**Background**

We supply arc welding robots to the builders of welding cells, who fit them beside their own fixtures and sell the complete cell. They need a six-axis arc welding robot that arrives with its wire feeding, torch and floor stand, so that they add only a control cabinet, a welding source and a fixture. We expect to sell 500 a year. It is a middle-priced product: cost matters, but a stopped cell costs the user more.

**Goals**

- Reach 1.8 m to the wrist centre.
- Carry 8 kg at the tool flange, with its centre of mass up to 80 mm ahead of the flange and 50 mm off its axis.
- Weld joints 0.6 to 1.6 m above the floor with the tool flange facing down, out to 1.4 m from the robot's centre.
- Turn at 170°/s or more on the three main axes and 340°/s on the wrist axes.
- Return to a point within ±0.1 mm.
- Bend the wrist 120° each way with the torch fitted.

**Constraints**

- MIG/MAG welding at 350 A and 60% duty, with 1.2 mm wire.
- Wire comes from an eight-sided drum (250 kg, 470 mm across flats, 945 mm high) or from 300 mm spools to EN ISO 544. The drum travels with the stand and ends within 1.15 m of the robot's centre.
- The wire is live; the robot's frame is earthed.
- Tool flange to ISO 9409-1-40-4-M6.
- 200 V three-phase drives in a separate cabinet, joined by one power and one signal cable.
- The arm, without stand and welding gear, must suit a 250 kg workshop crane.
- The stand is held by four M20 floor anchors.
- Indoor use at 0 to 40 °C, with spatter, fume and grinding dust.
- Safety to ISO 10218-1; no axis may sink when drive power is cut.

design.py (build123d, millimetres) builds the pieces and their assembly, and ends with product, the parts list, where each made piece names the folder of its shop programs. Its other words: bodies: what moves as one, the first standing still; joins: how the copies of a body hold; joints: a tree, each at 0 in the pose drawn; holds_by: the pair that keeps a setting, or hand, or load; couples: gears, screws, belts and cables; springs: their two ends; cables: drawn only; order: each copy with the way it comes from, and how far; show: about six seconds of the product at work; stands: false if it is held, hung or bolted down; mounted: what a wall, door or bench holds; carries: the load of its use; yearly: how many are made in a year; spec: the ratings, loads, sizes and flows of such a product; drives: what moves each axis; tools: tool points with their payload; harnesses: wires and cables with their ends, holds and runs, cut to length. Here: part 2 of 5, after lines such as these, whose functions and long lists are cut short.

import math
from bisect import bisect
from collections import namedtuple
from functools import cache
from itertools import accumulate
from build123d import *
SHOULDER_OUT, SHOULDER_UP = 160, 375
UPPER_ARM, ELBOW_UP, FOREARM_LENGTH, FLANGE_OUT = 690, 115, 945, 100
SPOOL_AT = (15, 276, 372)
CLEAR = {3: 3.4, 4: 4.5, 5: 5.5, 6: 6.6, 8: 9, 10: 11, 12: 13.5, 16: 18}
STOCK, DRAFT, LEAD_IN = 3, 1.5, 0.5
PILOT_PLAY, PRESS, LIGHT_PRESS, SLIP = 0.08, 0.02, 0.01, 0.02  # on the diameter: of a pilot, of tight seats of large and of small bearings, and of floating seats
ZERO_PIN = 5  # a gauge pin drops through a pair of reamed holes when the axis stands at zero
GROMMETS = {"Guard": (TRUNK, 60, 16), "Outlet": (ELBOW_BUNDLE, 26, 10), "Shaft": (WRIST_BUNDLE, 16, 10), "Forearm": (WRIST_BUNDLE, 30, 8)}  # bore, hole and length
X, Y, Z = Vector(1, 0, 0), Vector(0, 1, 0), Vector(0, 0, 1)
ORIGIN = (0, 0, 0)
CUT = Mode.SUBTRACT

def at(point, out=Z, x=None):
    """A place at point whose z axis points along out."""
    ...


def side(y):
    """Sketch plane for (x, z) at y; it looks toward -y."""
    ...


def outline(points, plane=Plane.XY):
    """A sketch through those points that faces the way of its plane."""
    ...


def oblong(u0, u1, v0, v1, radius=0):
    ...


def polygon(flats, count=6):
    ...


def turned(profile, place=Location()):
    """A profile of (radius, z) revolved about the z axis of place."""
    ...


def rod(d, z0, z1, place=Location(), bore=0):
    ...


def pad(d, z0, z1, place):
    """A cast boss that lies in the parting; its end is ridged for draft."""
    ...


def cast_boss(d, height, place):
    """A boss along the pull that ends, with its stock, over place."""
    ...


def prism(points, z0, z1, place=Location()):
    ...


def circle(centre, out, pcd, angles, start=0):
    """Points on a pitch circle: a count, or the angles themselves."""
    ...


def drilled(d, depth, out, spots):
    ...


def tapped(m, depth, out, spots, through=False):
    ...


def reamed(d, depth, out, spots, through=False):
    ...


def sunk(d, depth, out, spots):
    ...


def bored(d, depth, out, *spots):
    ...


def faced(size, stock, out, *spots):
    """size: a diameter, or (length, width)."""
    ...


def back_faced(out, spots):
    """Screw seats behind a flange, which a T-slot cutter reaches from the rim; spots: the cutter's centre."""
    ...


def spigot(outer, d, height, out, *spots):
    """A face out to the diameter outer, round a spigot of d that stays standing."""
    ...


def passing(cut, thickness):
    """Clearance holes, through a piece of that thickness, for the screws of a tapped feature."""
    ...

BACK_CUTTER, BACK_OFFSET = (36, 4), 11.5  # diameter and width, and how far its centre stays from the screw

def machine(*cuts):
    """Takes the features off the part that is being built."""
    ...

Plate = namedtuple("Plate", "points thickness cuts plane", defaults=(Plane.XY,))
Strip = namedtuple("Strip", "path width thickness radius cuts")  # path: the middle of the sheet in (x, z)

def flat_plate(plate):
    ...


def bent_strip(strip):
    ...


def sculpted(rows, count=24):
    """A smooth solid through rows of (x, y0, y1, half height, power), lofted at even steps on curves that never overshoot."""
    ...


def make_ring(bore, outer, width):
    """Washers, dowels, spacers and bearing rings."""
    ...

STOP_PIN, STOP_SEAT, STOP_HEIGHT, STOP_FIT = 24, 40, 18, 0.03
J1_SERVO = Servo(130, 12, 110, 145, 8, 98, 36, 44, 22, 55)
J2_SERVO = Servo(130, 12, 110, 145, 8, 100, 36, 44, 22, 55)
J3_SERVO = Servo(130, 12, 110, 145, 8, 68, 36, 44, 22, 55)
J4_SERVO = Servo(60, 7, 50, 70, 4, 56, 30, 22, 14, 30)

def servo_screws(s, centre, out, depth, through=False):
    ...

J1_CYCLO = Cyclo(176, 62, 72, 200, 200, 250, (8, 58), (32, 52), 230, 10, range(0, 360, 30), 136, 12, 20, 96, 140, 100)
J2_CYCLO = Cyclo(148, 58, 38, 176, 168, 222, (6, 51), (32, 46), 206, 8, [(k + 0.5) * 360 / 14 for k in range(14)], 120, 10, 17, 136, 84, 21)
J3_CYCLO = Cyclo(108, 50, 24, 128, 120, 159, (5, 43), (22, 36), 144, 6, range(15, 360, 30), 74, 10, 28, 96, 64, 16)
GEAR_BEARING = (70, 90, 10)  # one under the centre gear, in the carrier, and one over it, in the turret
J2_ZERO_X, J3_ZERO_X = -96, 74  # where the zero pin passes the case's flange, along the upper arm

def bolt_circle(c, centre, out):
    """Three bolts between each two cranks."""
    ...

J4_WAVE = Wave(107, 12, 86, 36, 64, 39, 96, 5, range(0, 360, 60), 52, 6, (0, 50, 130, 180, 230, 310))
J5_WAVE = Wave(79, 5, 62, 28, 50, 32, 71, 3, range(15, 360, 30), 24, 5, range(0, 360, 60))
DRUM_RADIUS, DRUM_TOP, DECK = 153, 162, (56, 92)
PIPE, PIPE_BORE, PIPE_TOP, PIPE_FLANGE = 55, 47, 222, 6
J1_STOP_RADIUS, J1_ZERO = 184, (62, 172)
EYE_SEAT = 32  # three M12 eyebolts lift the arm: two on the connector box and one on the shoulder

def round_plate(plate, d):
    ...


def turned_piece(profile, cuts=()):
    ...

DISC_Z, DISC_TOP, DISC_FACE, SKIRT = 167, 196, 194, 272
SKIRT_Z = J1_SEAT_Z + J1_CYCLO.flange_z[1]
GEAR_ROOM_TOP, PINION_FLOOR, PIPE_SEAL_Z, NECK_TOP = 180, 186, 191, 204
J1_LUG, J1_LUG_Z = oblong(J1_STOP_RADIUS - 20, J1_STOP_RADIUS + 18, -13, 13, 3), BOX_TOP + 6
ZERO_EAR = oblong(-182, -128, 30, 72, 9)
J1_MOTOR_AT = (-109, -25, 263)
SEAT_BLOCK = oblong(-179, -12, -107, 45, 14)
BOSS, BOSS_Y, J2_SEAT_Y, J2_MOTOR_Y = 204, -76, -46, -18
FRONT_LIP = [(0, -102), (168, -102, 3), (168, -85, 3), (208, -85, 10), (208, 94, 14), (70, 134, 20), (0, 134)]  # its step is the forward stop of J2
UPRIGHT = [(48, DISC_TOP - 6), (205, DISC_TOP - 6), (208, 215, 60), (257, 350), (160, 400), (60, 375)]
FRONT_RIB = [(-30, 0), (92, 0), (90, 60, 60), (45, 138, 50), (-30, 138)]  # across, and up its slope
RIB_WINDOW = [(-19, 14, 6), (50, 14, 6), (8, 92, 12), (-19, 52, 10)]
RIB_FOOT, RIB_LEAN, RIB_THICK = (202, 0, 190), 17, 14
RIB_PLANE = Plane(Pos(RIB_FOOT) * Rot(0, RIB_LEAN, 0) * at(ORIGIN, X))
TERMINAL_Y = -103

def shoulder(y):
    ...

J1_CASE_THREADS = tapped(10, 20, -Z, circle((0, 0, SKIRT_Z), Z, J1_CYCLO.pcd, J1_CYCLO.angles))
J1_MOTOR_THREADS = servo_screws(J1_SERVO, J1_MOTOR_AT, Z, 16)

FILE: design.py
J2_MOTOR_THREADS = servo_screws(J2_SERVO, shoulder(J2_MOTOR_Y), Y, 16)
J2_CARRIER_THREADS = tapped(10, 17, -Y, bolt_circle(J2_CYCLO, shoulder(J2_SEAT_Y), -Y))
POST_THREAD = tapped(10, 16, Z, [(-38, -94, J1_MOTOR_AT[2])])
CARRIER_THREADS = tapped(8, 15, Z, [(x, y, DISC_FACE) for x in (-25, 50) for y in (106, 128)])
MAST_THREADS = tapped(6, 12, Y, [(68, J2_MOTOR_Y, z) for z in (258, 286)])
TURRET_CLIP = tapped(5, 10, -Y, [(68, BOSS_Y, 239)])
UPRIGHT_BACK = (Vector(UPRIGHT[-1][0], 0, UPRIGHT[-1][1]) - Vector(UPRIGHT[0][0], 0, UPRIGHT[0][1])).normalized()
SHOULDER_CLIP = tapped(5, 10, UPRIGHT_BACK.cross(Y), [Vector(UPRIGHT[0][0], -52, UPRIGHT[0][1]) + UPRIGHT_BACK * 96])  # starts the shoulder's conduit
TERMINAL_THREADS = tapped(6, 12, -Y, [(x, TERMINAL_Y, 244) for x in (-148, -68)])
J1_PLUG = tapped(10, DISC_TOP - GEAR_ROOM_TOP, Z, [(-20, 72, DISC_TOP), (18, -75, DISC_TOP)], True)  # fill and vent; the drain is in the base
VENT_WAY = Z.rotate(Axis.Y, -20)
J2_VENT = tapped(10, 14, VENT_WAY, [Vector(shoulder(-35.5)) + VENT_WAY * (BOSS / 2)])
J2_VENT_CUTS = [J2_VENT, drilled(8, BOSS / 2 - 20, VENT_WAY, J2_VENT.spots)]
TURRET_EYE = tapped(12, 24, Z, [(SHOULDER_OUT, -34, SHOULDER_UP + BOSS / 2 - 2)])
HOSE_HOLE = (135, 230, 46)  # x, z and diameter of the way through the upright
TURRET_FIXING = drilled(CLEAR[6], DISC_TOP - DISC_Z, -Z, circle((0, 0, DISC_Z), Z, 289, (46, 130, 250, 290)))  # hold it on the mill
TURRET_CUTS = [
    faced(SKIRT + 12, STOCK, -Z, (0, 0, SKIRT_Z)),
    bored(J1_CYCLO.pilot, GEAR_ROOM_TOP - SKIRT_Z, -Z, (0, 0, SKIRT_Z)),
    bored(GEAR_BEARING[1] + SLIP, GEAR_BEARING[2], -Z, (0, 0, GEAR_ROOM_TOP)), faced(84, 1, -Z, (0, 0, PIPE_SEAL_Z)),
    bored(72, 8, -Z, (0, 0, PIPE_SEAL_Z)), bored(PIPE + 3, 6, -Z, (0, 0, PIPE_SEAL_Z + 8)),
    faced(52, STOCK, -Z, (J1_STOP_RADIUS, 0, J1_LUG_Z)), J1_CASE_THREADS, TURRET_FIXING, reamed(ZERO_PIN, 14, -Z, [(-J1_ZERO[1], J1_ZERO[0], DISC_Z)], True),
    faced((190, 170), STOCK, Z, (-97, -30, J1_MOTOR_AT[2])),
    faced((136, 70), 2, Z, (18, 125, DISC_FACE)),
    bored(J1_SERVO.pilot, 7, Z, J1_MOTOR_AT), sunk(32, 29, Z, [(*J1_MOTOR_AT[:2], PINION_FLOOR)]),
    J1_MOTOR_THREADS, POST_THREAD, CARRIER_THREADS, J1_PLUG, sunk(EYE_SEAT, 2, Z, [Vector(TURRET_EYE.spots[0]) + Z * 2]), TURRET_EYE,
    faced(J2_CYCLO.flange + 8, STOCK, -Y, shoulder(BOSS_Y)), faced((30, 56), STOCK, -Y, (66, BOSS_Y, 238)),
    faced((126, 56), 4, -Y, (-108, TERMINAL_Y, 238)),
    bored(J2_CYCLO.body + 4, J2_SEAT_Y - 3 - BOSS_Y, -Y, shoulder(BOSS_Y)), bored(J2_CYCLO.carrier, 3, -Y, shoulder(J2_SEAT_Y - 3)),
    J2_CARRIER_THREADS, TURRET_CLIP, TERMINAL_THREADS, reamed(ZERO_PIN, 10, -Y, [(SHOULDER_OUT, BOSS_Y, SHOULDER_UP + J2_ZERO_X)]),
    faced(162, STOCK, Y, shoulder(J2_MOTOR_Y)), faced((60, 96), STOCK, Y, (65, J2_MOTOR_Y, 290)),
    bored(J2_SERVO.pilot, 7, Y, shoulder(J2_MOTOR_Y)), J2_MOTOR_THREADS, MAST_THREADS]


@cache
def turret_deck():
    """Disc, skirt and the seat of the J1 motor."""
    parting = Plane.XY.offset(DISC_Z)
    with BuildPart() as part:
        add(turned([(0, SKIRT_Z - STOCK), (SKIRT / 2, SKIRT_Z - STOCK), (SKIRT / 2 + 1, DISC_Z, 2), (DRUM_RADIUS, DISC_Z), (DRUM_RADIUS - 1, DISC_TOP, 4), (0, DISC_TOP)]))
        extrude(outline(FRONT_LIP, parting), DISC_TOP - DISC_Z, taper=2)
        extrude(outline(SEAT_BLOCK, parting), J1_MOTOR_AT[2] + STOCK - DISC_Z, taper=1.2)
        extrude(outline(J1_LUG, Plane(at((0, 0, DISC_Z), -Z))), DISC_Z - J1_LUG_Z + STOCK, taper=2)
        extrude(outline(ZERO_EAR, parting), 14, taper=2)
        add(turned([(0, DISC_TOP), (56, DISC_TOP), (50, NECK_TOP), (0, NECK_TOP)]))
    return part.part


@cache
def turret_upright():
    """The shoulder's boss, its leg and the rib that braces it."""
    thick = J2_MOTOR_Y - BOSS_Y + 4
    with BuildPart() as part:
        extrude(outline(UPRIGHT, side(J2_MOTOR_Y + 2)), thick)
        add(rod(BOSS, 0, thick, at(shoulder(BOSS_Y - 2), Y)))
        fillet([e for e in part.edges() if e.bounding_box().size.Y < 1e-3 and e.center().Z > DISC_TOP], 5)
        extrude(outline(FRONT_RIB, RIB_PLANE), -RIB_THICK)
        extrude(outline(RIB_WINDOW, RIB_PLANE.offset(2)), -RIB_THICK - 4, mode=CUT)
        add(turned([(0, -2), (J2_CYCLO.body / 2 - 1, -2), (J2_CYCLO.body / 2 - 1, 24), (22, 24), (22, thick), (0, thick)], at(shoulder(BOSS_Y), Y)), mode=CUT)
        r = HOSE_HOLE[2] / 2
        add(turned([(0, -3), (r + 7, -3), (r, 8), (r, thick - 12), (r + 7, thick - 1), (0, thick - 1)], at((HOSE_HOLE[0], BOSS_Y, HOSE_HOLE[1]), Y, Z)), mode=CUT)
    return part.part


def turret_room():
    r = J1_CYCLO.pilot / 2 - STOCK
    return turned([(0, SKIRT_Z - STOCK), (r, SKIRT_Z - STOCK), (r, GEAR_ROOM_TOP - STOCK, 4), (26, GEAR_ROOM_TOP - STOCK), (26, NECK_TOP), (0, NECK_TOP)])


def pinion_room():
    """Under the J1 motor"""
    (x, y, top), mouth = J1_MOTOR_AT, J1_SERVO.pilot / 2 - STOCK
    return turned([(0, PINION_FLOOR), (62, PINION_FLOOR, 8), (62, top - 12, 6), (mouth, top - 12), (mouth, top + STOCK), (0, top + STOCK)], Pos(x, y, 0))


def make_turret():
    with BuildPart() as part:
        add(turret_deck())
        add(turret_upright())
        add([turret_room(), turret_chimney(), pinion_room()], mode=CUT)
        machine(*TURRET_CUTS, *J2_VENT_CUTS, SHOULDER_CLIP)
    return part.part


def turret_chimney():
    """The motor's seat stands back round the guard tube."""
    return turned([(0, NECK_TOP), (36, NECK_TOP), (39, J1_MOTOR_AT[2] + STOCK), (0, J1_MOTOR_AT[2] + STOCK)])


# The mast carries the guard tube, which laps over the centre pipe and is shut at its top by the grommet that grips the harness.
# The harness twists along the axis of J1 from the base's deck up to there, and runs down the mast to the shoulder's conduit
GUARD, GUARD_WALL, GUARD_Z, MAST_THICK = 64, 2, (NECK_TOP + 3, 470), 6
MAST_EDGE = math.sqrt((GUARD / 2) ** 2 - (J2_MOTOR_Y + MAST_THICK) ** 2)
MAST_CLIP = tapped(5, MAST_THICK, Y, [(39, J2_MOTOR_Y + MAST_THICK, 380)], True)
MAST = Plate([(80, 247, 4), (80, 297, 4), (50, 300, 8), (50, 392, 6), (MAST_EDGE, 392), (MAST_EDGE, 272), (44, 272, 6), (52, 247, 4)], MAST_THICK,
             [passing(MAST_THREADS, MAST_THICK), MAST_CLIP], side(J2_MOTOR_Y + MAST_THICK))
POST_HEIGHT, TERMINAL_DEPTH = 96, 56
TERMINAL_STUD = tapped(10, 16, -Y, [(-92, TERMINAL_Y - TERMINAL_DEPTH - 10, 232)])


def make_harness_mast():
    return flat_plate(MAST)


def make_guard_tube():
    return turned_piece(oblong(GUARD / 2 - GUARD_WALL, GUARD / 2, *GUARD_Z))


def make_stop_post():
    with BuildPart() as part:
        extrude(outline(polygon(17)), POST_HEIGHT)
        add(rod(10, -13, 0))
    return part.part


def make_terminal_box():
    """Takes the welding source's plug from behind, where it swings clear of the base, and has an insulated stud for the arm's welding cable."""
    with BuildPart() as part:
        extrude(outline(oblong(-160, -56, 212, 262, 9), side(TERMINAL_Y)), TERMINAL_DEPTH)
        fillet(part.edges().group_by(Axis.Y)[0], 3)
        add([rod(28, -12, 0, at(TERMINAL_STUD.spots[0], -Y)), rod(32, -2, 22, at((-160, -136, 237), -X), bore=13)])
        machine(passing(TERMINAL_THREADS, TERMINAL_DEPTH), TERMINAL_STUD)
    return part.part


# ======================================================================== spool carrier, in TURRET
CARRIER_FOOT_TOP, CARRIER_TOP, CARRIER_Y, CARRIER_FRONT, CARRIER_END = DISC_FACE + 10, 575, 196, 188, 340
UPRIGHT_BAR, ARM_BAR = (70, 20), (12, 20)
CASE_RADIUS, CASE_HALF, CASE_WALL, CASE_LIP, CASE_DISH, CASE_DRAFT = 160, 64, 3, 8, 6, 1
CASE_SHUT_OFF = 3  # the open side leans so far, where cavity and core shut on each other
# The braked hub takes a spool S 300 to EN ISO 544: 103 wide, bore 50.5 to 53, drive hole of 10 at radius 44.5
HUB, HUB_PIN, SPOOL_SIDE, SPOOL_WIDTH = 50, (9, 44.5), -52, 103
SPINDLE, SPINDLE_NECK, SPINDLE_COLLAR, SPINDLE_END = 25, 36, 65, 35
BRAKE_DISC, BRAKE_WASHER, BRAKE_Z = (25.5, 62, 2), (8.4, 32, 2), (-59, 36.2)
SPRING_WIRE, SPRING_OUTER, SPRING_COILS, SPRING_FREE, SPRING_FITTED = 2, 15, 4, 24, 18  # presses with 95 N, for a drag of about 1 N m
SIDE_COVER, SIDE_COVER_Z = 307, (52, CASE_HALF + CASE_DISH)  # comes off by hand, so that the spool slides out sideways
SUPPLY_SOCKETS = [(x, 166, CARRIER_FOOT_TOP) for x in (68, 38, 8)]  # gas, feeder control, sensor
CARRIER_FOOT = Plate(oblong(-42, 84, 92, 214, 12), 10, [passing(CARRIER_THREADS, 10), tapped(16, 10, Z, SUPPLY_SOCKETS, True)], Plane.XY.offset(DISC_FACE))
TIE_SLOTS = [(67, 200), (-24, 172)]  # the leads from the welding source are tied here
TUB_DROPS = (70, 120)
SPINDLE_HOLE = drilled(CLEAR[10], UPRIGHT_BAR[1], -Y, [(SPOOL_AT[0], CARRIER_Y - UPRIGHT_BAR[1] / 2, SPOOL_AT[2])])
TUB_HOLES = drilled(CLEAR[6], UPRIGHT_BAR[1], -Y, [Vector(SPINDLE_HOLE.spots[0]) - Z * drop for drop in TUB_DROPS])
CARRIER_ARM_Y, CARRIER_ARM_Z, CARRIER_ARM_BACK = CARRIER_Y - UPRIGHT_BAR[1] / 2, CARRIER_TOP - ARM_BAR[1] / 2, -6
CARRIER_ARM_THREADS = tapped(8, UPRIGHT_BAR[1], -Y, [(x, CARRIER_ARM_Y, CARRIER_ARM_Z) for x in (6, 40)], True)
CARRIER_ARM_HOLES = passing(CARRIER_ARM_THREADS, ARM_BAR[0])
UPRIGHT_CUTS = [SPINDLE_HOLE, TUB_HOLES, CARRIER_ARM_THREADS]
GUIDE_THREAD = tapped(16, UPRIGHT_BAR[1], Z, [(133, SPOOL_AT[1], CARRIER_TOP)], True)
NIPPLE_THREAD = tapped(12, 13, Z, [(0, 0, 18)], True)
SPINDLE_BACK = CARRIER_Y + UPRIGHT_BAR[1] / 2 - SPOOL_AT[1]
SPINDLE_PROFILE = [(0, SPINDLE_BACK), (SPINDLE_NECK / 2 - 0.5, SPINDLE_BACK), (SPINDLE_NECK / 2, SPINDLE_BACK + 0.5), (SPINDLE_NECK / 2, SPINDLE_BACK + CASE_WALL + 2),
                   (SPINDLE_COLLAR / 2, SPINDLE_BACK + CASE_WALL + 2), (SPINDLE_COLLAR / 2, BRAKE_Z[0]), (SPINDLE / 2, BRAKE_Z[0]), (SPINDLE / 2, SPINDLE_END - 1),
                   (SPINDLE / 2 - 1, SPINDLE_END), (0, SPINDLE_END)]
SPINDLE_CUTS = [tapped(10, 22, -Z, [(0, 0, SPINDLE_BACK)]), tapped(8, 18, Z, [(0, 0, SPINDLE_END)])]
WIRE_PORT = oblong(40, 142, -43, 43, 9)  # a spool's wire leaves here for the coupling on the guide bar
CASE_SEAT = Pos(0, SPINDLE_BACK, 0) * Rot(CASE_DRAFT, 0, 0)  # the tub's drafted side, which lies on the upright
TUB_CUTS = [drilled(CLEAR[6], CASE_WALL, -CASE_SEAT.y_axis.direction, [(CASE_SEAT * Pos(0, 0, -drop)).position for drop in TUB_DROPS])]


def make_carrier_foot():
    with BuildPart() as part:
        add(flat_plate(CARRIER_FOOT))
        with BuildSketch(CARRIER_FOOT.plane):
            with Locations(*TIE_SLOTS):
                SlotOverall(16, 10)
        extrude(amount=CARRIER_FOOT.thickness, mode=CUT)
    return part.part


def make_carrier_upright():
    with BuildPart() as part:
        with BuildSketch(Plane((SPOOL_AT[0], CARRIER_Y, CARRIER_FOOT_TOP))):
            Rectangle(*UPRIGHT_BAR)
        extrude(amount=CARRIER_TOP - CARRIER_FOOT_TOP)
        machine(*UPRIGHT_CUTS)
    return part.part


def make_carrier_arm():
    with BuildPart() as part:
        with BuildSketch(Plane(at((CARRIER_ARM_BACK, CARRIER_ARM_Y - ARM_BAR[0] / 2, CARRIER_ARM_Z), X))):
            Rectangle(*ARM_BAR)
        extrude(amount=CARRIER_FRONT - CARRIER_ARM_BACK)
        machine(CARRIER_ARM_HOLES)
    return part.part


def make_guide_bar():
    with BuildPart() as part:
        with BuildSketch(Plane(at((CARRIER_FRONT - UPRIGHT_BAR[0] / 2, CARRIER_ARM_Y, CARRIER_ARM_Z), Y))):
            Rectangle(*UPRIGHT_BAR)
        extrude(amount=CARRIER_END - CARRIER_ARM_Y)
        machine(GUIDE_THREAD)
    return part.part


def make_wire_nipple():
    """Keeps the live wire and its brass coupling off the earthed guide bar."""
    top = NIPPLE_THREAD.spots[0][2]
    with BuildPart() as part:
        add(turned([(0, -36), (5, -36), (5, -UPRIGHT_BAR[1]), (8, -UPRIGHT_BAR[1]), (8, 0), (9.5, 0), (9.5, top), (0, top)]))
        extrude(outline(polygon(22)), 8)
        add(turned([(0, -36), (4, -36), (1.5, -26), (1.5, top), (0, top)]), mode=CUT)
        machine(NIPPLE_THREAD)
    return part.part


def plain_drum(inset, way):
    """The upper or lower half of a drum about y, with drafted sides."""
    r, half = CASE_RADIUS - inset, CASE_HALF - inset
    lean, shut_off = (2 * r * math.tan(math.radians(angle)) for angle in (CASE_DRAFT, CASE_SHUT_OFF))
    with BuildPart() as part:
        extrude(outline([(-half, 0), (CASE_HALF, 0), (CASE_HALF - shut_off, way * 2 * r), (lean - half, way * 2 * r)], Plane.YZ.offset(-2 * r)), 4 * r)
        add(rod(2 * r, -2 * half, 2 * half, at(ORIGIN, Y, Z * -way)), mode=Mode.INTERSECT)
        fillet([e for e in part.edges() if e.bounding_box().size.Z > 1 and e.center().Y < 0], 12 - inset)
    return part.part


def case_drum(inset, way):
    """Its inner side is dished, and its outer side is left open."""
    with BuildPart() as part:
        add(plain_drum(inset, way))
        face = Pos(0, -CASE_HALF - CASE_DISH, 0) * Rot(-way * CASE_DRAFT, 0, 0) * at((0, inset, 0), -Y, Z * -way)
        add(turned([(0, -CASE_DISH - 1), (139 - 0.4 * inset, -CASE_DISH - 1), (132 - 0.4 * inset, 0), (0, 0)], face))
        split(bisect_by=Plane.XY, keep=Keep.TOP if way > 0 else Keep.BOTTOM)
        for step, radius in ((138, CASE_WALL + inset), (132, 2 * CASE_WALL - inset)):
            fillet([e for e in part.edges().filter_by(GeomType.CIRCLE) if abs(e.radius - step + 0.4 * inset) < 0.1], radius)
    return part.part


def case_notch():
    return rod(SPINDLE_NECK + 0.4, -2 * CASE_HALF, 0, at(ORIGIN, Y))


def case_half(way):
    reach, wide = CASE_RADIUS + CASE_LIP, CASE_HALF + CASE_DISH - 1
    drum, hollow, frame = (case_drum(inset, way) for inset in (0, CASE_WALL, -1))
    with BuildPart() as lip:
        add(plain_drum(0, way))
        extrude(outline(oblong(-reach, reach, -reach, reach)), way * CASE_WALL)
        fillet(lip.faces().filter_by(Plane.XY).sort_by(Axis(ORIGIN, Z * way))[-1].inner_wires()[0].edges(), CASE_WALL / 2)
        extrude(outline(oblong(-reach, reach, -wide, CASE_HALF - 2, 14)), way * 2 * CASE_WALL, mode=Mode.INTERSECT)
    with BuildPart() as part:
        add(drum)
        if way > 0:
            add(frame & Solid.extrude_taper(outline(oblong(33, 150, -50, 50, 14)), Z * 180, CASE_DRAFT))
            extrude(outline(WIRE_PORT), 180, taper=CASE_DRAFT, mode=CUT)
        else:
            rib, panel = (Solid.extrude_taper(outline(oblong(-u, u, -v, v, r), Plane(at(ORIGIN, -Z))), Z * -180, taper) for u, v, r, taper in ((86, 52, 14, CASE_DRAFT), (77, 43, 6, -CASE_DRAFT)))
            add(frame & (rib - panel))
        add(lip.part)
        add(hollow, mode=CUT)
        add(case_notch(), mode=CUT)
    return part.part


def make_spool_tub():
    with BuildPart() as part:
        add(case_half(-1))
        machine(*TUB_CUTS)
    return part.part


def make_spool_lid():
    return case_half(1)


def make_spool_latch():
    edge = CASE_RADIUS + CASE_LIP
    with BuildPart() as part:
        extrude(outline([(edge - 5, 3), (edge, 3), (edge, -3), (edge - 6, -3), (edge - 6, -20, 2), (edge + 5, -20, 3), (edge + 5, 6, 3), (edge - 5, 6)], side(28)), 56)
        add([prism(oblong(y - 7, y + 7, -15, -7, 3), edge - 8, edge + 8, at(ORIGIN, X)) for y in (-16, 16)], mode=CUT)
    return part.part


def make_spool_spindle():
    return turned_piece(SPINDLE_PROFILE, SPINDLE_CUTS)


HUB_NUT = 12
HUB_END = SPOOL_SIDE + SPOOL_WIDTH + HUB_NUT


def make_spool_hub():
    bore, back = SPINDLE / 2 + 0.1, BRAKE_Z[0] + BRAKE_DISC[2]
    with BuildPart() as part:
        add(turned([(bore, back), (55, back), (55, SPOOL_SIDE), (HUB / 2, SPOOL_SIDE), (HUB / 2, HUB_END), (18, HUB_END), (18, BRAKE_Z[1]), (bore, BRAKE_Z[1])]))
        add(rod(HUB_PIN[0], SPOOL_SIDE, SPOOL_SIDE + 14, Pos(HUB_PIN[1], 0, 0)))
    return part.part


def make_hub_nut():
    with BuildPart() as part:
        add(rod(76, SPOOL_SIDE + SPOOL_WIDTH, HUB_END, bore=HUB))
        add([rod(14, HUB_END - 9, HUB_END, Pos(p)) for p in circle(ORIGIN, Z, 80, 8, 22.5)], mode=CUT)
    return part.part


def make_spindle_stud():
    return turned_piece(oblong(0, 4, -65, 0))


def make_brake_spring():
    return make_ring(SPRING_OUTER - 2 * SPRING_WIRE, SPRING_OUTER, SPRING_FITTED)


def side_cover_pan(inset):
    (rim, top), r = SIDE_COVER_Z, SIDE_COVER / 2 - inset
    return turned([(0, rim), (r, rim), (r - 0.5, top - inset, 10 - inset), (0, top - inset)])


def make_spool_cover():
    with BuildPart() as part:
        add(side_cover_pan(0))
        add(side_cover_pan(CASE_WALL), mode=CUT)
        Hole(CLEAR[8] / 2)
    return part.part


BULKHEAD_HEIGHT = 14


def make_bulkhead():
    """Its swivel elbow takes the lead from the welding source level, over the base's connector box"""
    elbow = at((0, 0, -24), Y)
    with BuildPart() as part:
        add([prism(polygon(20), -16, -10), rod(16, -32, BULKHEAD_HEIGHT), rod(12, 0, 26, elbow)])
        add([rod(5, -28, BULKHEAD_HEIGHT), rod(4.5, 0, 26, elbow)], mode=CUT)
    return part.part


def make_lead_socket():
    """An angled feed-through with eight contacts, M12 A-coded (IEC 61076-2-101) at both ends"""
    elbow = at((0, 0, -24), Y)
    with BuildPart() as part:
        add([prism(polygon(20), -16, -10), rod(16, -32, 4), rod(12, 4, BULKHEAD_HEIGHT), rod(12, 0, 26, elbow)])
        for mouth in (Pos(0, 0, BULKHEAD_HEIGHT), elbow * Pos(0, 0, 26)):
            add([rod(1, -6, 0, mouth * Pos(p)) for p in (ORIGIN, *circle(ORIGIN, Z, 5.5, 7))], mode=CUT)
    return part.part


# ======================================================================== upper arm, in ARM: x from shoulder to elbow, z to the back
ARM_ROWS = [(20, -144, -106, 54, 5), (65, -151, -100, 54, 5), (115, -178, -99, 52, 5), (165, -196, -104, 50, 6), (240, -205, -109, 48, 6), (440, -207, -109, 47, 6),
            (560, -204, -104, 47, 6), (610, -184, -97, 46, 5), (650, -140, -90, 43, 5), (680, -126, -91, 38, 4)]  # the inner face runs into both hub flanges
ARM_ROOM = [(120, -164, -118, 36, 4), (165, -181, -122, 35, 4), (240, -190, -124, 33, 4), (440, -192, -124, 32, 4), (545, -189, -122, 31, 4), (614, -166, -118, 32, 4)]
J2_FLANGE_Y, J2_HUB_Y = J2_SEAT_Y - J2_CYCLO.flange_z[1], -149
J3_SEAT_Y = -45
J3_FLANGE_Y, J3_HUB_Y = J3_SEAT_Y - J3_CYCLO.flange_z[1], -133
ARM_FLANGE, TRAY_Y, BACK_PAD_Z, CORE_Y, CORE_HOLE = 12, -210, 51, -104, 40
BACK_PADS, TRAY_PADS = (240, 370, 500), (290, 490)
CORE_HOLES = [(x, CORE_Y, 0) for x in TRAY_PADS]
ARM_FIXING = drilled(CLEAR[6], 28, -Y, [(x, TRAY_Y - 5, 0) for x in TRAY_PADS])  # hold it on the mill
BUFFER_PAD = Vector(200, -105, 0)
J2_STOP = bored(STOP_PIN, STOP_SEAT, Y, BUFFER_PAD - Z * 14)
J3_STOP_RADIUS, J3_STOP_Y, FIN_TOP = 115, -97, 121
J3_STOPS = bored(STOP_PIN, STOP_SEAT, Y, *circle((UPPER_ARM, J3_STOP_Y, 0), -Y, 2 * J3_STOP_RADIUS, (180, 122)))  # the second stands on the fin behind the hub
J2_SCREW_SEATS = circle((0, J2_FLANGE_Y - ARM_FLANGE, 0), Y, J2_CYCLO.pcd, J2_CYCLO.angles)
J2_SEATS = sunk(18, 6, -Y, [p - Y * 6 for p in J2_SCREW_SEATS[1:-1]])
J2_WELLS = sunk(18, 74, -Y, [p - Y * 74 for p in (J2_SCREW_SEATS[0], J2_SCREW_SEATS[-1])])  # for the two screws under the shank
ARM_ZEROS = [reamed(ZERO_PIN, 20, Y, [p], True) for p in ((J2_ZERO_X, J2_FLANGE_Y, 0), (UPPER_ARM + J3_ZERO_X, J3_FLANGE_Y, 0))]
USER_THREADS = tapped(5, 8, -Z, [(570, -130, -50), (550, -130, -50), (500, -174, -50)])  # on small bosses, for the user's own gear
J3_CASE_THREADS = tapped(6, 12, Y, circle((UPPER_ARM, J3_FLANGE_Y, 0), Y, J3_CYCLO.pcd, J3_CYCLO.angles))
CORE_THREADS = tapped(4, 8, Y, [p for centre in CORE_HOLES for p in circle(centre, Y, 54, 4, 45)])
TRAY_THREADS = tapped(6, 10, -Y, [(x, TRAY_Y, z) for x in TRAY_PADS for z in (-20, 20)])
HARNESS_CLIP = tapped(5, 10, Z, [(BACK_PADS[1], -150, BACK_PAD_Z)])
BUNDLE_CLIPS = tapped(5, 10, Z, [(x, -136, BACK_PAD_Z) for x in BACK_PADS])
FIN = [(566, 0), (656, 0), (652, FIN_TOP, 20), (610, FIN_TOP, 24)]
FIN_SLOPE = Vector(FIN[-1][0] - FIN[0][0], 0, FIN_TOP).normalized()
FIN_CLIP = tapped(5, 10, FIN_SLOPE.cross(Y), [Vector(FIN[0][0], -130, 0) + FIN_SLOPE * 102])
CONDUIT_SEAT = Pos(571, -180, 78) * Rot(0, 0, -28) * Rot(0, 38, 0)  # a leaning boss, from which the elbow's conduit falls round the arm
CONDUIT_CLIP = tapped(5, 10, CONDUIT_SEAT.z_axis.direction, [CONDUIT_SEAT.position])
J2_PLUG = tapped(10, 30, -Y, [(-28, J2_HUB_Y, 0)], True)
J3_PLUG = tapped(10, 21, -Y, [(UPPER_ARM + 28, J3_HUB_Y, 0)], True)
ARM_CUTS = [
    faced(J2_CYCLO.flange + 8, 8, Y, (0, J2_FLANGE_Y, 0)), faced(J3_CYCLO.flange + 9, 7, Y, (UPPER_ARM, J3_FLANGE_Y, 0)),
    faced(76, 5, Y, *CORE_HOLES), faced(76, 6, Y, BUFFER_PAD), faced(58, 6, Y, *J3_STOPS.spots),
    bored(J2_CYCLO.pilot, 6, Y, (0, J2_FLANGE_Y, 0)), bored(J3_CYCLO.pilot, 8, Y, (UPPER_ARM, J3_FLANGE_Y, 0)), sunk(116, 16, Y, [(UPPER_ARM, J3_FLANGE_Y - 8, 0)]),
    drilled(CLEAR[8], 16, Y, circle((0, J2_FLANGE_Y, 0), Y, J2_CYCLO.pcd, J2_CYCLO.angles)), J3_CASE_THREADS, CORE_THREADS, J2_STOP, J3_STOPS, *ARM_ZEROS,
    faced((30, 76), 4, -Y, *((x, TRAY_Y, 0) for x in TRAY_PADS)),
    J2_SEATS, J2_WELLS, TRAY_THREADS, J2_PLUG, J3_PLUG, USER_THREADS,
    faced((40, 100), STOCK, Z, *((x, -160, BACK_PAD_Z) for x in BACK_PADS)), HARNESS_CLIP, BUNDLE_CLIPS]


@cache
def arm_skin():
    low, high = J2_FLANGE_Y - J2_HUB_Y, J3_FLANGE_Y - J3_HUB_Y
    with BuildPart() as fin:
        extrude(outline(FIN, side(-90)), 60)
        extrude(outline([(-93, 0), (-95.5, FIN_TOP + 1), (-140.5, FIN_TOP + 1), (-143, 0)], Plane.YZ.offset(560)), 100, mode=Mode.INTERSECT)
    with BuildPart() as boss:
        add(turned([(0, 25), (13, 25), (9, 90), (0, 90)], Pos(CONDUIT_SEAT.position.X, CONDUIT_SEAT.position.Y, 0)))
        split(bisect_by=Plane(CONDUIT_SEAT), keep=Keep.BOTTOM)
    with BuildPart() as part:
        add(sculpted(ARM_ROWS, 34))
        add(turned([(0, -7), (112, -2), (112, 13, 2), (88, 15, 5), (80, low - 3, 10), (0, low)], at((0, J2_FLANGE_Y, 0), -Y, -X)))
        add(turned([(0, -6), (80, -2), (80, 18, 2), (69, 19, 3), (59, high - 2, 8), (0, high)], at((UPPER_ARM, J3_FLANGE_Y, 0), -Y)))
        add([pad(68, -16, 2, at(p, Y)) for p in (*CORE_HOLES, BUFFER_PAD)] + [pad(46, -20, 2, at(J3_STOPS.spots[0], Y))])
        add([fin.part, boss.part])
        add([cast_boss(14, 5, at(Vector(p) + Z * STOCK, -Z)) for p in USER_THREADS.spots])
        for x in TRAY_PADS:
            extrude(outline([(TRAY_Y - 3, 0), (TRAY_Y - 2, 30, 3), (-190, 30), (-190, -30), (TRAY_Y - 2, -30, 3)], Plane.YZ.offset(x - 9)), 18)
        for x in BACK_PADS:
            extrude(outline(oblong(x - 12, x + 12, -192, -122, 6), Plane.XY.offset(30)), BACK_PAD_Z + STOCK - 30, taper=4)
    return part.part


@cache
def arm_rooms():
    """The hollow of the shank, and the grease room in each hub"""
    with BuildPart() as shank:
        add(sculpted(ARM_ROOM, 14))
        add([rod(CORE_HOLE, -40, 6, at(p, Y)) for p in CORE_HOLES] + [prism(oblong(86, 130, -148, -121, 6), -9, 9)])
        add(prism(oblong(-22, 22, -STOP_SEAT - 8, 10, 14), -40, 40, Pos(BUFFER_PAD)), mode=CUT)
        add(rod(42, -STOP_SEAT - 8, 0, at(J3_STOPS.spots[0], Y)), mode=CUT)
    return (shank.part, turned([(0, -8), (79, -8), (77, 26, 4), (0, 28)], at((0, J2_FLANGE_Y, 0), -Y)),
            turned([(0, -7), (57, -7), (56, 31, 4), (0, 33)], at((UPPER_ARM, J3_FLANGE_Y, 0), -Y)))


def make_upper_arm():
    with BuildPart() as part:
        add(arm_skin())
        add(list(arm_rooms()), mode=CUT)
        machine(*ARM_CUTS, ARM_FIXING, FIN_CLIP, CONDUIT_CLIP)
    return part.part


CORE_COVER = Plate(oblong(-27, 27, -27, 27, 10), 2, [drilled(CLEAR[4], 2, -Z, circle(ORIGIN, Z, 54, 4, 45))])
TRAY_PLACE = at((0, TRAY_Y, 0), -Y)  # within ARM
TRAY_KINK, TRAY_LEAN, TRAY_TAIL, TRAY_END, TRAY_THICK = 262, 15, 80, 596, 5
TRAY_RAMP = Pos(TRAY_KINK, 0, TRAY_THICK / 2) * Rot(0, TRAY_LEAN, 0)
TRAY_LOW_CLIP = tapped(5, TRAY_THICK, TRAY_RAMP.z_axis.direction, [(TRAY_RAMP * Pos(14 - TRAY_TAIL, -15, TRAY_THICK / 2)).position], True)
TRAY_CLIPS = tapped(5, TRAY_THICK, Z, [(x, -15, TRAY_THICK) for x in (400, TRAY_END - 12)], True)
TRAY = Strip([(TRAY_KINK - TRAY_TAIL * math.cos(math.radians(TRAY_LEAN)), TRAY_THICK / 2 + TRAY_TAIL * math.sin(math.radians(TRAY_LEAN))), (TRAY_KINK, TRAY_THICK / 2),
              (TRAY_END, TRAY_THICK / 2)], 76, TRAY_THICK, 6, [drilled(CLEAR[6], TRAY_THICK, Z, [(x, z, TRAY_THICK) for x, _, z in TRAY_THREADS.spots]), TRAY_LOW_CLIP, TRAY_CLIPS])


def make_core_cover():
    return flat_plate(CORE_COVER)


def make_cable_tray():
    return bent_strip(TRAY)


# ======================================================================== elbow housing, in ELBOW: x along the forearm
ELBOW_SIDE, ELBOW_HALF, ELBOW_FRONT, ELBOW_BACK = 65, 62, 198, 50
ELBOW_OUTLINE = [(-102, 86, 20), (-102, -6, 40), (-42, -112, 74), (194, -8, 36), (194, 86, 20)]
BARREL, COLLAR, ROLL_ROOM = 65, 70, 56
J4_WAVE_X, J4_MOTOR_X = ELBOW_BACK - J4_WAVE.thick, 14
ROLL_BEARING, ROLL_BEARING_X, ROLL_SEAL = (80, 100, 10), 178, (85, 105, 8)
J3_WALL = 18
CHIN_ROOM = [(76, -44, 8), (183, 0, 14), (183, 52, 5), (168, 52), (168, 90), (88, 90), (88, 46), (76, 46, 5)]
GREASE_ROOM = [(-90, 42, 8), (-90, -10, 28), (-36, -96, 60), (64, -52, 10), (64, 42, 8)]
CHIN_WINDOW = [(108, -12, 6), (170, 12, 6), (170, 54, 6), (108, 54, 6)]
GLAND_THREAD = 32  # M32 x 1.5 to EN 60423
GLAND_AT, LAMP_AT, OUTLET_AT = (164, -ELBOW_SIDE, 32), (112, -68, ELBOW_UP), (89, ELBOW_SIDE, 20)


def roll_axis(x):
    return (x, 0, ELBOW_UP)


def j4_zero(centre, out):
    return circle(centre, out, 120, [62])


J3_MOTOR_THREADS = servo_screws(J3_SERVO, (0, ELBOW_SIDE, 0), Y, 14)
J4_THREADS = tapped(5, 12, -X, circle(roll_axis(ELBOW_BACK), X, J4_WAVE.pcd, J4_WAVE.angles))
CHIN_THREADS = tapped(4, 8, Y, [(x, ELBOW_SIDE, z) for x, z in ((102, -21), (176, 8), (176, 60), (102, 60))])
FEEDER_THREADS = tapped(8, 16, Y, [(-84, ELBOW_SIDE, z) for z in (8, 36, 64)])
ELBOW_CLIP = tapped(5, 8, Y, [(78, ELBOW_SIDE, 62)])
CHIN_CLIP = tapped(5, 10, Y, [(126, -30, 32)])
LAMP_CLIP = tapped(5, 10, Y, [(OUTLET_AT[0], -38, OUTLET_AT[2])])  # tapped and tightened through the outlet's bore
LUG_THREADS = tapped(6, 12, -Y, [(-86, -ELBOW_SIDE, z) for z in (40, 64)])
J3_LUG, J3_LUG_HEIGHT = at((0, -50, 0), -Y) * Rot(0, 0, 3.5) * Pos(J3_STOP_RADIUS, 0, 0), 43
BARREL_CLIP = tapped(5, 8, Z, [(108, -41, ELBOW_UP + 58)])

J3_RING = Plate(None, 5, [drilled(54, 5, -Z, [ORIGIN]), drilled(CLEAR[J3_CYCLO.bolt], 5, -Z, bolt_circle(J3_CYCLO, ORIGIN, Z))])  # spreads the heads' load over the casting
J3_VENT = tapped(10, 21, Y, [(-76, ELBOW_HALF, -14)], True)
STAY_Z = ELBOW_UP + 72
STAY_THREADS = tapped(6, 10, Z, [(x, 10, STAY_Z) for x in (138, 166)])
ELBOW_CUTS = [
    faced((320, 164), STOCK, Y, (45, ELBOW_SIDE, 0)), faced(28, STOCK, Y, *CHIN_CLIP.spots),
    bored(J3_SERVO.pilot, 7, Y, (0, ELBOW_SIDE, 0)), faced(93, 2, Y, (0, J3_SEAT_Y + J3_WALL, 0)), bored(GROMMETS["Outlet"][1], 16, Y, OUTLET_AT),
    J3_MOTOR_THREADS, CHIN_THREADS, FEEDER_THREADS, ELBOW_CLIP, CHIN_CLIP, LAMP_CLIP, J3_VENT,
    faced(168, STOCK, -Y, (0, -ELBOW_SIDE, 0)), faced((34, 60), STOCK, -Y, (-86, -ELBOW_SIDE, 52)), faced(52, STOCK, -Y, GLAND_AT),
    faced(56, STOCK, -Y, J3_LUG.position - Y * J3_LUG_HEIGHT), faced(34, STOCK, -Y, LAMP_AT),
    bored(J3_CYCLO.body + 4, J3_SEAT_Y - 3 + ELBOW_SIDE, -Y, (0, -ELBOW_SIDE, 0)), bored(J3_CYCLO.carrier, 3, -Y, (0, J3_SEAT_Y - 3, 0)),
    drilled(CLEAR[J3_CYCLO.bolt], J3_WALL + 2, -Y, bolt_circle(J3_CYCLO, (0, J3_SEAT_Y, 0), -Y)), tapped(GLAND_THREAD, 14, -Y, [GLAND_AT], True),
    tapped(12, 13, -Y, [LAMP_AT], True), LUG_THREADS, reamed(ZERO_PIN, 8, -Y, [(0, -ELBOW_SIDE, J3_ZERO_X)]),
    faced(2 * COLLAR + 12, 6, X, roll_axis(ELBOW_FRONT)), reamed(ZERO_PIN, 8, X, j4_zero(roll_axis(ELBOW_FRONT), X)),
    bored(ROLL_SEAL[1], ROLL_SEAL[2], X, roll_axis(ELBOW_FRONT)), bored(ROLL_BEARING[1] - PRESS, ELBOW_FRONT - ROLL_SEAL[2] - ROLL_BEARING_X, X, roll_axis(ELBOW_FRONT - ROLL_SEAL[2])),
    faced(112, STOCK, -X, roll_axis(ELBOW_BACK)), bored(J4_WAVE.body, 28, -X, roll_axis(ELBOW_BACK)), J4_THREADS,
    faced((60, 56), STOCK, Z, (152, 14, STAY_Z)), STAY_THREADS, faced((36, 48), 6, Z, Vector(BARREL_CLIP.spots[0]) - Y * 6), BARREL_CLIP]


@cache
def elbow_skin():
    with BuildPart() as part:
        extrude(outline(ELBOW_OUTLINE, side(0)), ELBOW_HALF, taper=DRAFT)
        fillet(part.edges().group_by(Axis.Y)[0], 12)
        mirror(about=Plane.XZ)
        add(turned([(0, ELBOW_BACK - STOCK), (55, ELBOW_BACK - STOCK + 1), (56, ELBOW_BACK + 1), (BARREL - 2, ELBOW_BACK + 2, 2), (BARREL, 110, 200), (BARREL, 168, 20), (COLLAR, 182, 8),
                    (COLLAR, ELBOW_FRONT + 2), (0, ELBOW_FRONT + 5)], at(roll_axis(0), X, -Z)))
        add(turned([(0, -30), (81, -30), (80, STOCK), (0, STOCK)], at((0, -ELBOW_SIDE, 0), -Y)))
        for points, y in ((oblong(-67, 67, -67, 67, 16), 1), ([(-96, -4, 8), (-40, -4), (-40, 76), (-96, 76, 8)], 1), ([(62, -44, 6), (185, 1, 6), (185, 72, 6), (62, 72, 6)], 1),
                          (oblong(-97, -75, 28, 76, 8), -1)):
            plane = Plane(at((0, 40 * y, 0), Y * y))
            extrude(outline([(u, -y * v, *r) for u, v, *r in points], plane), ELBOW_SIDE + STOCK - 40, taper=DRAFT)
        add([cast_boss(42, 20, at(GLAND_AT, -Y)), cast_boss(26, 12, at(LAMP_AT, -Y))])
        extrude(outline(oblong(-15, 15, -19, 19, 4), Plane(J3_LUG)), J3_LUG_HEIGHT + STOCK, taper=DRAFT)
        x, _, z = BARREL_CLIP.spots[0]
        extrude(outline(oblong(x - 11, x + 11, z - 40, z + STOCK, 4), side(-20)), 40, taper=DRAFT)
        extrude(outline([(-8, 165), (-7, STAY_Z + 2), (0, STAY_Z + STOCK), (36, STAY_Z + 2), (37, 160)], Plane.YZ.offset(128)), 48)
    return part.part


@cache
def elbow_rooms():
    """The roll shaft's room with the cable room under it, the grease room of J3, and the trough for the J4 motor"""
    with BuildPart() as cables:
        add(turned([(0, ELBOW_BACK - 4), (40, ELBOW_BACK - 4), (40, 76), (ROLL_ROOM, 80, 4), (ROLL_ROOM, 172, 4), (47, 172), (47, ELBOW_FRONT + 6), (0, ELBOW_FRONT + 6)], at(roll_axis(0), X, Z)))
        extrude(outline([p for p in CHIN_ROOM if p[1] < 60], side(51)), 102)
        extrude(outline(oblong(-38, 38, 40, 90), Plane.YZ.offset(88)), 78)
        extrude(outline(CHIN_WINDOW, side(ELBOW_SIDE + STOCK)), 20)
        add([cast_boss(18, 26, at(p, Y)) for p in (CHIN_CLIP.spots[0], Vector(LAMP_CLIP.spots[0]) - Y * STOCK)], mode=CUT)
    with BuildPart() as grease:
        extrude(outline(GREASE_ROOM, side(41)), 41 - J3_SEAT_Y - J3_WALL - 2)
        add(rod(96, J3_SEAT_Y + J3_WALL + 2, ELBOW_SIDE + STOCK, at(ORIGIN, Y)))
        add(turned([(0, 0), (15, 0), (15, J3_SEAT_Y - 6), (J3_CYCLO.body / 2 - 1, J3_SEAT_Y - 6), (J3_CYCLO.body / 2 - 1, -ELBOW_SIDE - STOCK), (0, -ELBOW_SIDE - STOCK)], at(ORIGIN, Y)))
    trough = turned([(0, -110), (63, -110), (63, ELBOW_BACK + 1), (56, ELBOW_BACK + 1), (55, ELBOW_BACK - STOCK), (0, ELBOW_BACK - STOCK)], at(roll_axis(0), X, Z))
    return cables.part, grease.part, trough


def make_elbow_housing():
    with BuildPart() as part:
        add(elbow_skin())
        for room in elbow_rooms():
            add(room, mode=CUT)
        machine(*ELBOW_CUTS)
    return part.part


CHIN_COVER = Plate([(97, -29, 5), (182, 4, 5), (182, 66, 5), (97, 66, 5), (97, 38, 3), (105, 29, 3), (105, 11, 3), (97, 2, 3)], 2, [passing(CHIN_THREADS, 2)], side(ELBOW_SIDE + 2))
LUG_THICK = 5
LUG_CLIP = tapped(5, LUG_THICK, -Y, [(-92, -ELBOW_SIDE - LUG_THICK, 108)], True)
CABLE_LUG = Plate([(-76, 30, 4), (-76, 80, 10), (-66, 134, 6), (-98, 134, 6), (-116, 96, 10), (-116, 30, 6)], LUG_THICK, [passing(LUG_THREADS, LUG_THICK), LUG_CLIP], side(-ELBOW_SIDE))
GLAND_LENGTH, CONDUIT, LAMP_STEM = 14, 27, 15
GLAND = at(GLAND_AT, -Y)
GLAND_MOUTH = Pos(0, 0, 7) * Rot(0, 0, -20) * Rot(0, 30, 0)


def make_j3_clamp_ring():
    return round_plate(J3_RING, 92)


def make_elbow_cover():
    return flat_plate(CHIN_COVER)


def make_cable_lug():
    return flat_plate(CABLE_LUG)


def make_conduit_gland():
    stem = GLAND_THREAD / 2
    with BuildPart() as part:
        add(turned([(0, -12), (stem - LEAD_IN, -12), (stem, -11), (stem, 0), (19, 0), (19, 10, 4), (0, 10)]))
        add(turned([(0, 2), (17, 2), (17, GLAND_LENGTH + 4, 1.5), (0, GLAND_LENGTH + 4)], GLAND_MOUTH))
        add([rod(26, -12, 11), rod(CONDUIT, -4, 2 * GLAND_LENGTH, GLAND_MOUTH)], mode=CUT)
    return part.part


def make_lamp():
    with BuildPart() as part:
        add(turned([(0, -LAMP_STEM), (6, -LAMP_STEM), (6, 0), (12, 0), (12, 3), (10, 3), (10, 11, 7), (0, 11)]))
    return part.part


# The cap carries the J4 motor and is drawn, with the reducer, against the housing; z = 0 is the motor's face
CAP_SEAT, CAP_END, CAP_SINK = J4_WAVE_X - J4_MOTOR_X, ELBOW_BACK - J4_MOTOR_X - 1, 8
CAP_PROFILE = [(25.5, 0), (62, 0, 18), (62, CAP_END - 0.5), (61.5, CAP_END), (54, CAP_END), (53.52, CAP_END - 0.5), (53.52, CAP_SEAT), (25, CAP_SEAT), (25, 0.5)]
J4_MOTOR_THREADS = servo_screws(J4_SERVO, ORIGIN, -Z, 10)
CAP_CUTS = [sunk(10, CAP_SINK, -Z, circle(ORIGIN, Z, J4_WAVE.pcd, J4_WAVE.angles)), drilled(CLEAR[5], CAP_SEAT, -Z, circle(ORIGIN, Z, J4_WAVE.pcd, J4_WAVE.angles)), J4_MOTOR_THREADS]

# The roll shaft, z along the forearm: the wrist's wires wind round its waist and leave through its journal
ROLL_START, ROLL_END, ROLL_FLANGE, ROLL_WAIST, FOREARM_SPIGOT = J4_WAVE_X + J4_WAVE.face, 211, 130, 40, 92
ROLL_JOURNAL, ROLL_FILLET, ROLL_SEAT = ROLL_BEARING_X - 3, 5, (ROLL_BEARING[0] - SLIP) / 2  # the journal floats in its bearing; the reducer locates the shaft
ROLL_PROFILE = [(0, ROLL_START - 3), (5, ROLL_START - 3), (5.48, ROLL_START - 2.5), (5.48, ROLL_START), (32, ROLL_START), (32, ROLL_START + 10), (ROLL_WAIST / 2, ROLL_START + 10),
                (ROLL_WAIST / 2, ROLL_JOURNAL, ROLL_FILLET), (39, ROLL_JOURNAL), (ROLL_SEAT, ROLL_JOURNAL + 1), (ROLL_SEAT, ROLL_BEARING_X + 10.5), (42, ROLL_BEARING_X + 10.5), (42.5, ROLL_BEARING_X + 11.5),
                (42.5, ELBOW_FRONT + 1), (ROLL_FLANGE / 2, ELBOW_FRONT + 1), (ROLL_FLANGE / 2, ROLL_END - 0.5), (ROLL_FLANGE / 2 - 0.5, ROLL_END),
                (FOREARM_SPIGOT / 2 + 0.5, ROLL_END), (FOREARM_SPIGOT / 2, ROLL_END - 0.5), (FOREARM_SPIGOT / 2, ROLL_END - 4), (0, ROLL_END - 4)]
FOREARM_PCD, FOREARM_ANGLES = 116, [a + b for a in range(45, 360, 90) for b in (-7, 7)]
ROLL_THREADS = tapped(6, ROLL_END - ELBOW_FRONT - 1, Z, circle((0, 0, ROLL_END), Z, FOREARM_PCD, FOREARM_ANGLES), True)
ROLL_WIRE_HOLE, ROLL_WEB = (0, 28.5, ROLL_END - 4), ROLL_END - 4 - ROLL_JOURNAL + ROLL_FILLET
ROLL_DOWEL = reamed(6, 6, Z, [(FOREARM_PCD / 2, 0, ROLL_END)])
ROLL_CUTS = [drilled(11, ROLL_WEB, Z, circle((0, 0, ROLL_END - 4), Z, J4_WAVE.bolt_pcd, J4_WAVE.bolts)), drilled(16, ROLL_WEB, Z, [ROLL_WIRE_HOLE]), ROLL_THREADS, ROLL_DOWEL,
             reamed(ZERO_PIN, ROLL_THREADS.depth, Z, j4_zero((0, 0, ROLL_END), Z), True),
             drilled(CLEAR[6], 10, -Z, circle((0, 0, ROLL_START), Z, J4_WAVE.bolt_pcd, J4_WAVE.bolts))]


def make_roll_cap():
    return turned_piece(CAP_PROFILE, CAP_CUTS)


def make_roll_shaft():
    return turned_piece(ROLL_PROFILE, ROLL_CUTS)


# ======================================================================== forearm, in FOREARM
FORK_BACK = -236
FOREARM_END, FOREARM_FLANGE, END_WALL, FORK_SPIGOT = FOREARM_LENGTH + FORK_BACK, 14, 14, 40
FOREARM_ROWS = [(230, -54, 54, 54, 2), (270, -51, 51, 51, 2.1), (330, -49, 49, 49, 2.2), (520, -47, 47, 44, 2.5), (FOREARM_END + STOCK, -44, 44, 37, 2.8)]
FOREARM_ROOM = [(ROLL_END - 12, -40, 40, 40, 2), (330, -42, 42, 42, 2.2), (520, -40, 40, 37, 2.5), (FOREARM_END - END_WALL, -37, 37, 30, 2.8)]
FORK_BOLTS = [Vector(0, y, z) for y in (-46, 46) for z in (-29, 29)]
FORK_DOWEL_Y, FOREARM_GROMMET = 34, bored(30, 7, X, (FOREARM_END - 7, 0, 0))
FOREARM_CUTS = [
    faced(ROLL_FLANGE + 12, 6, -X, (ROLL_END - 3, 0, 0)), spigot(ROLL_FLANGE + 12, FOREARM_SPIGOT - PILOT_PLAY, 3, -X, (ROLL_END, 0, 0)),
    drilled(CLEAR[6], FOREARM_FLANGE, -X, circle((ROLL_END, 0, 0), X, FOREARM_PCD, FOREARM_ANGLES)),
    back_faced(-X, circle((ROLL_END + FOREARM_FLANGE, 0, 0), X, FOREARM_PCD + 2 * BACK_OFFSET, FOREARM_ANGLES)),
    reamed(6, 7, -X, [(ROLL_END, FOREARM_PCD / 2, 0)]), drilled(ZERO_PIN + 1, FOREARM_FLANGE + 2, -X, j4_zero((ROLL_END, 0, 0), X)),
    faced(132, 6, X, (FOREARM_END, 0, 0)), bored(FORK_SPIGOT, 7, X, (FOREARM_END, 0, 0)), FOREARM_GROMMET, reamed(6, 7, X, [(FOREARM_END, FORK_DOWEL_Y, 0)]),
    drilled(CLEAR[6], END_WALL, X, [p + X * FOREARM_END for p in FORK_BOLTS]), back_faced(X, [p + p.normalized() * BACK_OFFSET + X * (FOREARM_END - END_WALL) for p in FORK_BOLTS])]


def wrist_ears(x0, x1):
    """The flange between forearm and fork, with an ear at each corner."""
    with BuildPart() as part:
        extrude(outline([(x0 - 1.5, 0), (x0, -40), (x1, -40), (x1 + 1.5, 0), (x1, 40), (x0, 40)], side(60)), 120)
        extrude(drafted_section(54, FORK_HALF + 1, 7, x0 - 2), x1 - x0 + 4, mode=Mode.INTERSECT)
    return part.part


@cache
def forearm_skin():
    ears = wrist_ears(FOREARM_END - END_WALL - 2, FOREARM_END + STOCK + 0.5)
    with BuildPart() as part:
        add(turned([(0, ROLL_END - 8), (ROLL_FLANGE / 2, ROLL_END - 5), (ROLL_FLANGE / 2, ROLL_END + 20, 12), (53, 262, 60), (46, 320), (0, 320)], at(ORIGIN, X)))
        add(sculpted(FOREARM_ROWS, 14))
        add(ears)
        for way in (1, -1):  # the spine along top and bottom
            loft([outline([(-half - 7, way * (top - 8)), (-half, way * top, 4), (half, way * top, 4), (half + 7, way * (top - 8))], Plane.YZ.offset(x))
                  for x, half, top in ((240, 7, 55), (FOREARM_END + 2, 14, 38))])
        for angle in range(45, 360, 90):  # pockets for the flange screws
            add(prism(oblong(50.5, 90, -27, 27, 18), ROLL_END + FOREARM_FLANGE + 2, 300, at(ORIGIN, X) * Rot(0, 0, angle)), mode=CUT)
    return part.part


@cache
def forearm_room():
    with BuildPart() as part:
        add(sculpted(FOREARM_ROOM, 10))
        add(rod(FOREARM_GROMMET.size - 2 * STOCK, FOREARM_END - 30, FOREARM_END + 2 * STOCK, at(ORIGIN, X)))
    return part.part


def make_forearm():
    with BuildPart() as part:
        add(forearm_skin())
        add(forearm_room(), mode=CUT)
        machine(*FOREARM_CUTS)
    return part.part


# ======================================================================== wrist fork, in FORK: the origin is the wrist centre
CHEEK_IN, CHEEK_OUT, CHEEK_FRONT, CHEEK_BACK, FORK_HALF, FORK_THROAT = 43, 55, 45, 37, 35, -88
J5_MOTOR_X, J6_MOTOR_X, MOTOR_PLATE, PLATE_SCREWS = -117, -171, 4, 54
PULLEY_Y, PULLEY_WIDTH, PULLEY_TEETH, PULLEY_TIP, BELT_WIDTH = 63, 10, 24, 22.2, 6  # pitch 3
CHEEK_BEARING = (50, 65, 7)
KEEPER_WASHER, KEEPER_PCD = (3.2, 9, 0.8), 72  # three screwed washers lap over its outer ring
COVER_HEIGHT, COVER_WALL, COVER_SEAT, COVER_CROWN = 22, 3.5, 8, 15
COVER_SCREWS = [(-144, 30), (-144, -30), (-58, 35), (-58, -35)]
FORK_THREADS = tapped(6, 13, -X, [p + X * FORK_BACK for p in FORK_BOLTS])
FORK_DOWEL = reamed(6, 6, -X, [(FORK_BACK, FORK_DOWEL_Y, 0)])
FORK_USER_THREAD = tapped(6, 9, Z, [(-223, 0, FORK_HALF + 1)])
J5_ZERO_X = -40
COVER_THREADS = {way: tapped(4, 8, Y * way, [(x, way * CHEEK_OUT, z) for x, z in COVER_SCREWS]) for way in (-1, 1)}
PLATE_THREADS = {way: tapped(3, 7, Y * way, [(x, way * CHEEK_OUT, z) for z in (-PLATE_SCREWS / 2, PLATE_SCREWS / 2)]) for way, x in ((-1, J5_MOTOR_X), (1, J6_MOTOR_X))}
J5_THREADS = tapped(3, 7, -Y, circle((0, -CHEEK_OUT, 0), Y, J5_WAVE.pcd, J5_WAVE.angles))
KEEPER_THREADS = tapped(3, 7, Y, circle((0, CHEEK_OUT, 0), Y, KEEPER_PCD, 3))
FORK_CUTS = [
    faced((290, 110), 5, Y, (-85, CHEEK_OUT, 0)),
    bored(CHEEK_BEARING[1] - PRESS, CHEEK_BEARING[2], Y, (0, CHEEK_OUT, 0)), bored(61, 7, Y, (0, CHEEK_OUT - CHEEK_BEARING[2], 0)), COVER_THREADS[1], PLATE_THREADS[1],
    reamed(ZERO_PIN, CHEEK_OUT - CHEEK_IN, Y, [(J5_ZERO_X, CHEEK_OUT, 0)], True), KEEPER_THREADS,
    faced((290, 110), 5, -Y, (-85, -CHEEK_OUT, 0)),
    bored(J5_WAVE.body, 14, -Y, (0, -CHEEK_OUT, 0)), COVER_THREADS[-1], PLATE_THREADS[-1], J5_THREADS,
    faced(130, 4, -X, (FORK_BACK - 3, 0, 0)), spigot(130, FORK_SPIGOT - PILOT_PLAY, 3, -X, (FORK_BACK, 0, 0)), drilled(22, 26, -X, [(FORK_BACK - 3, 0, 0)]), FORK_THREADS, FORK_DOWEL]


def drafted_section(half, high, radius, x, under=None):
    """A rounded box across x that leans in from the parting. under: another radius for its lower corners."""
    top, under = half - high * math.tan(math.radians(2)), under or radius
    return outline([(half, 0), (top, high, radius), (-top, high, radius), (-half, 0), (-top, -high, under), (top, -high, under)], Plane.YZ.offset(x))
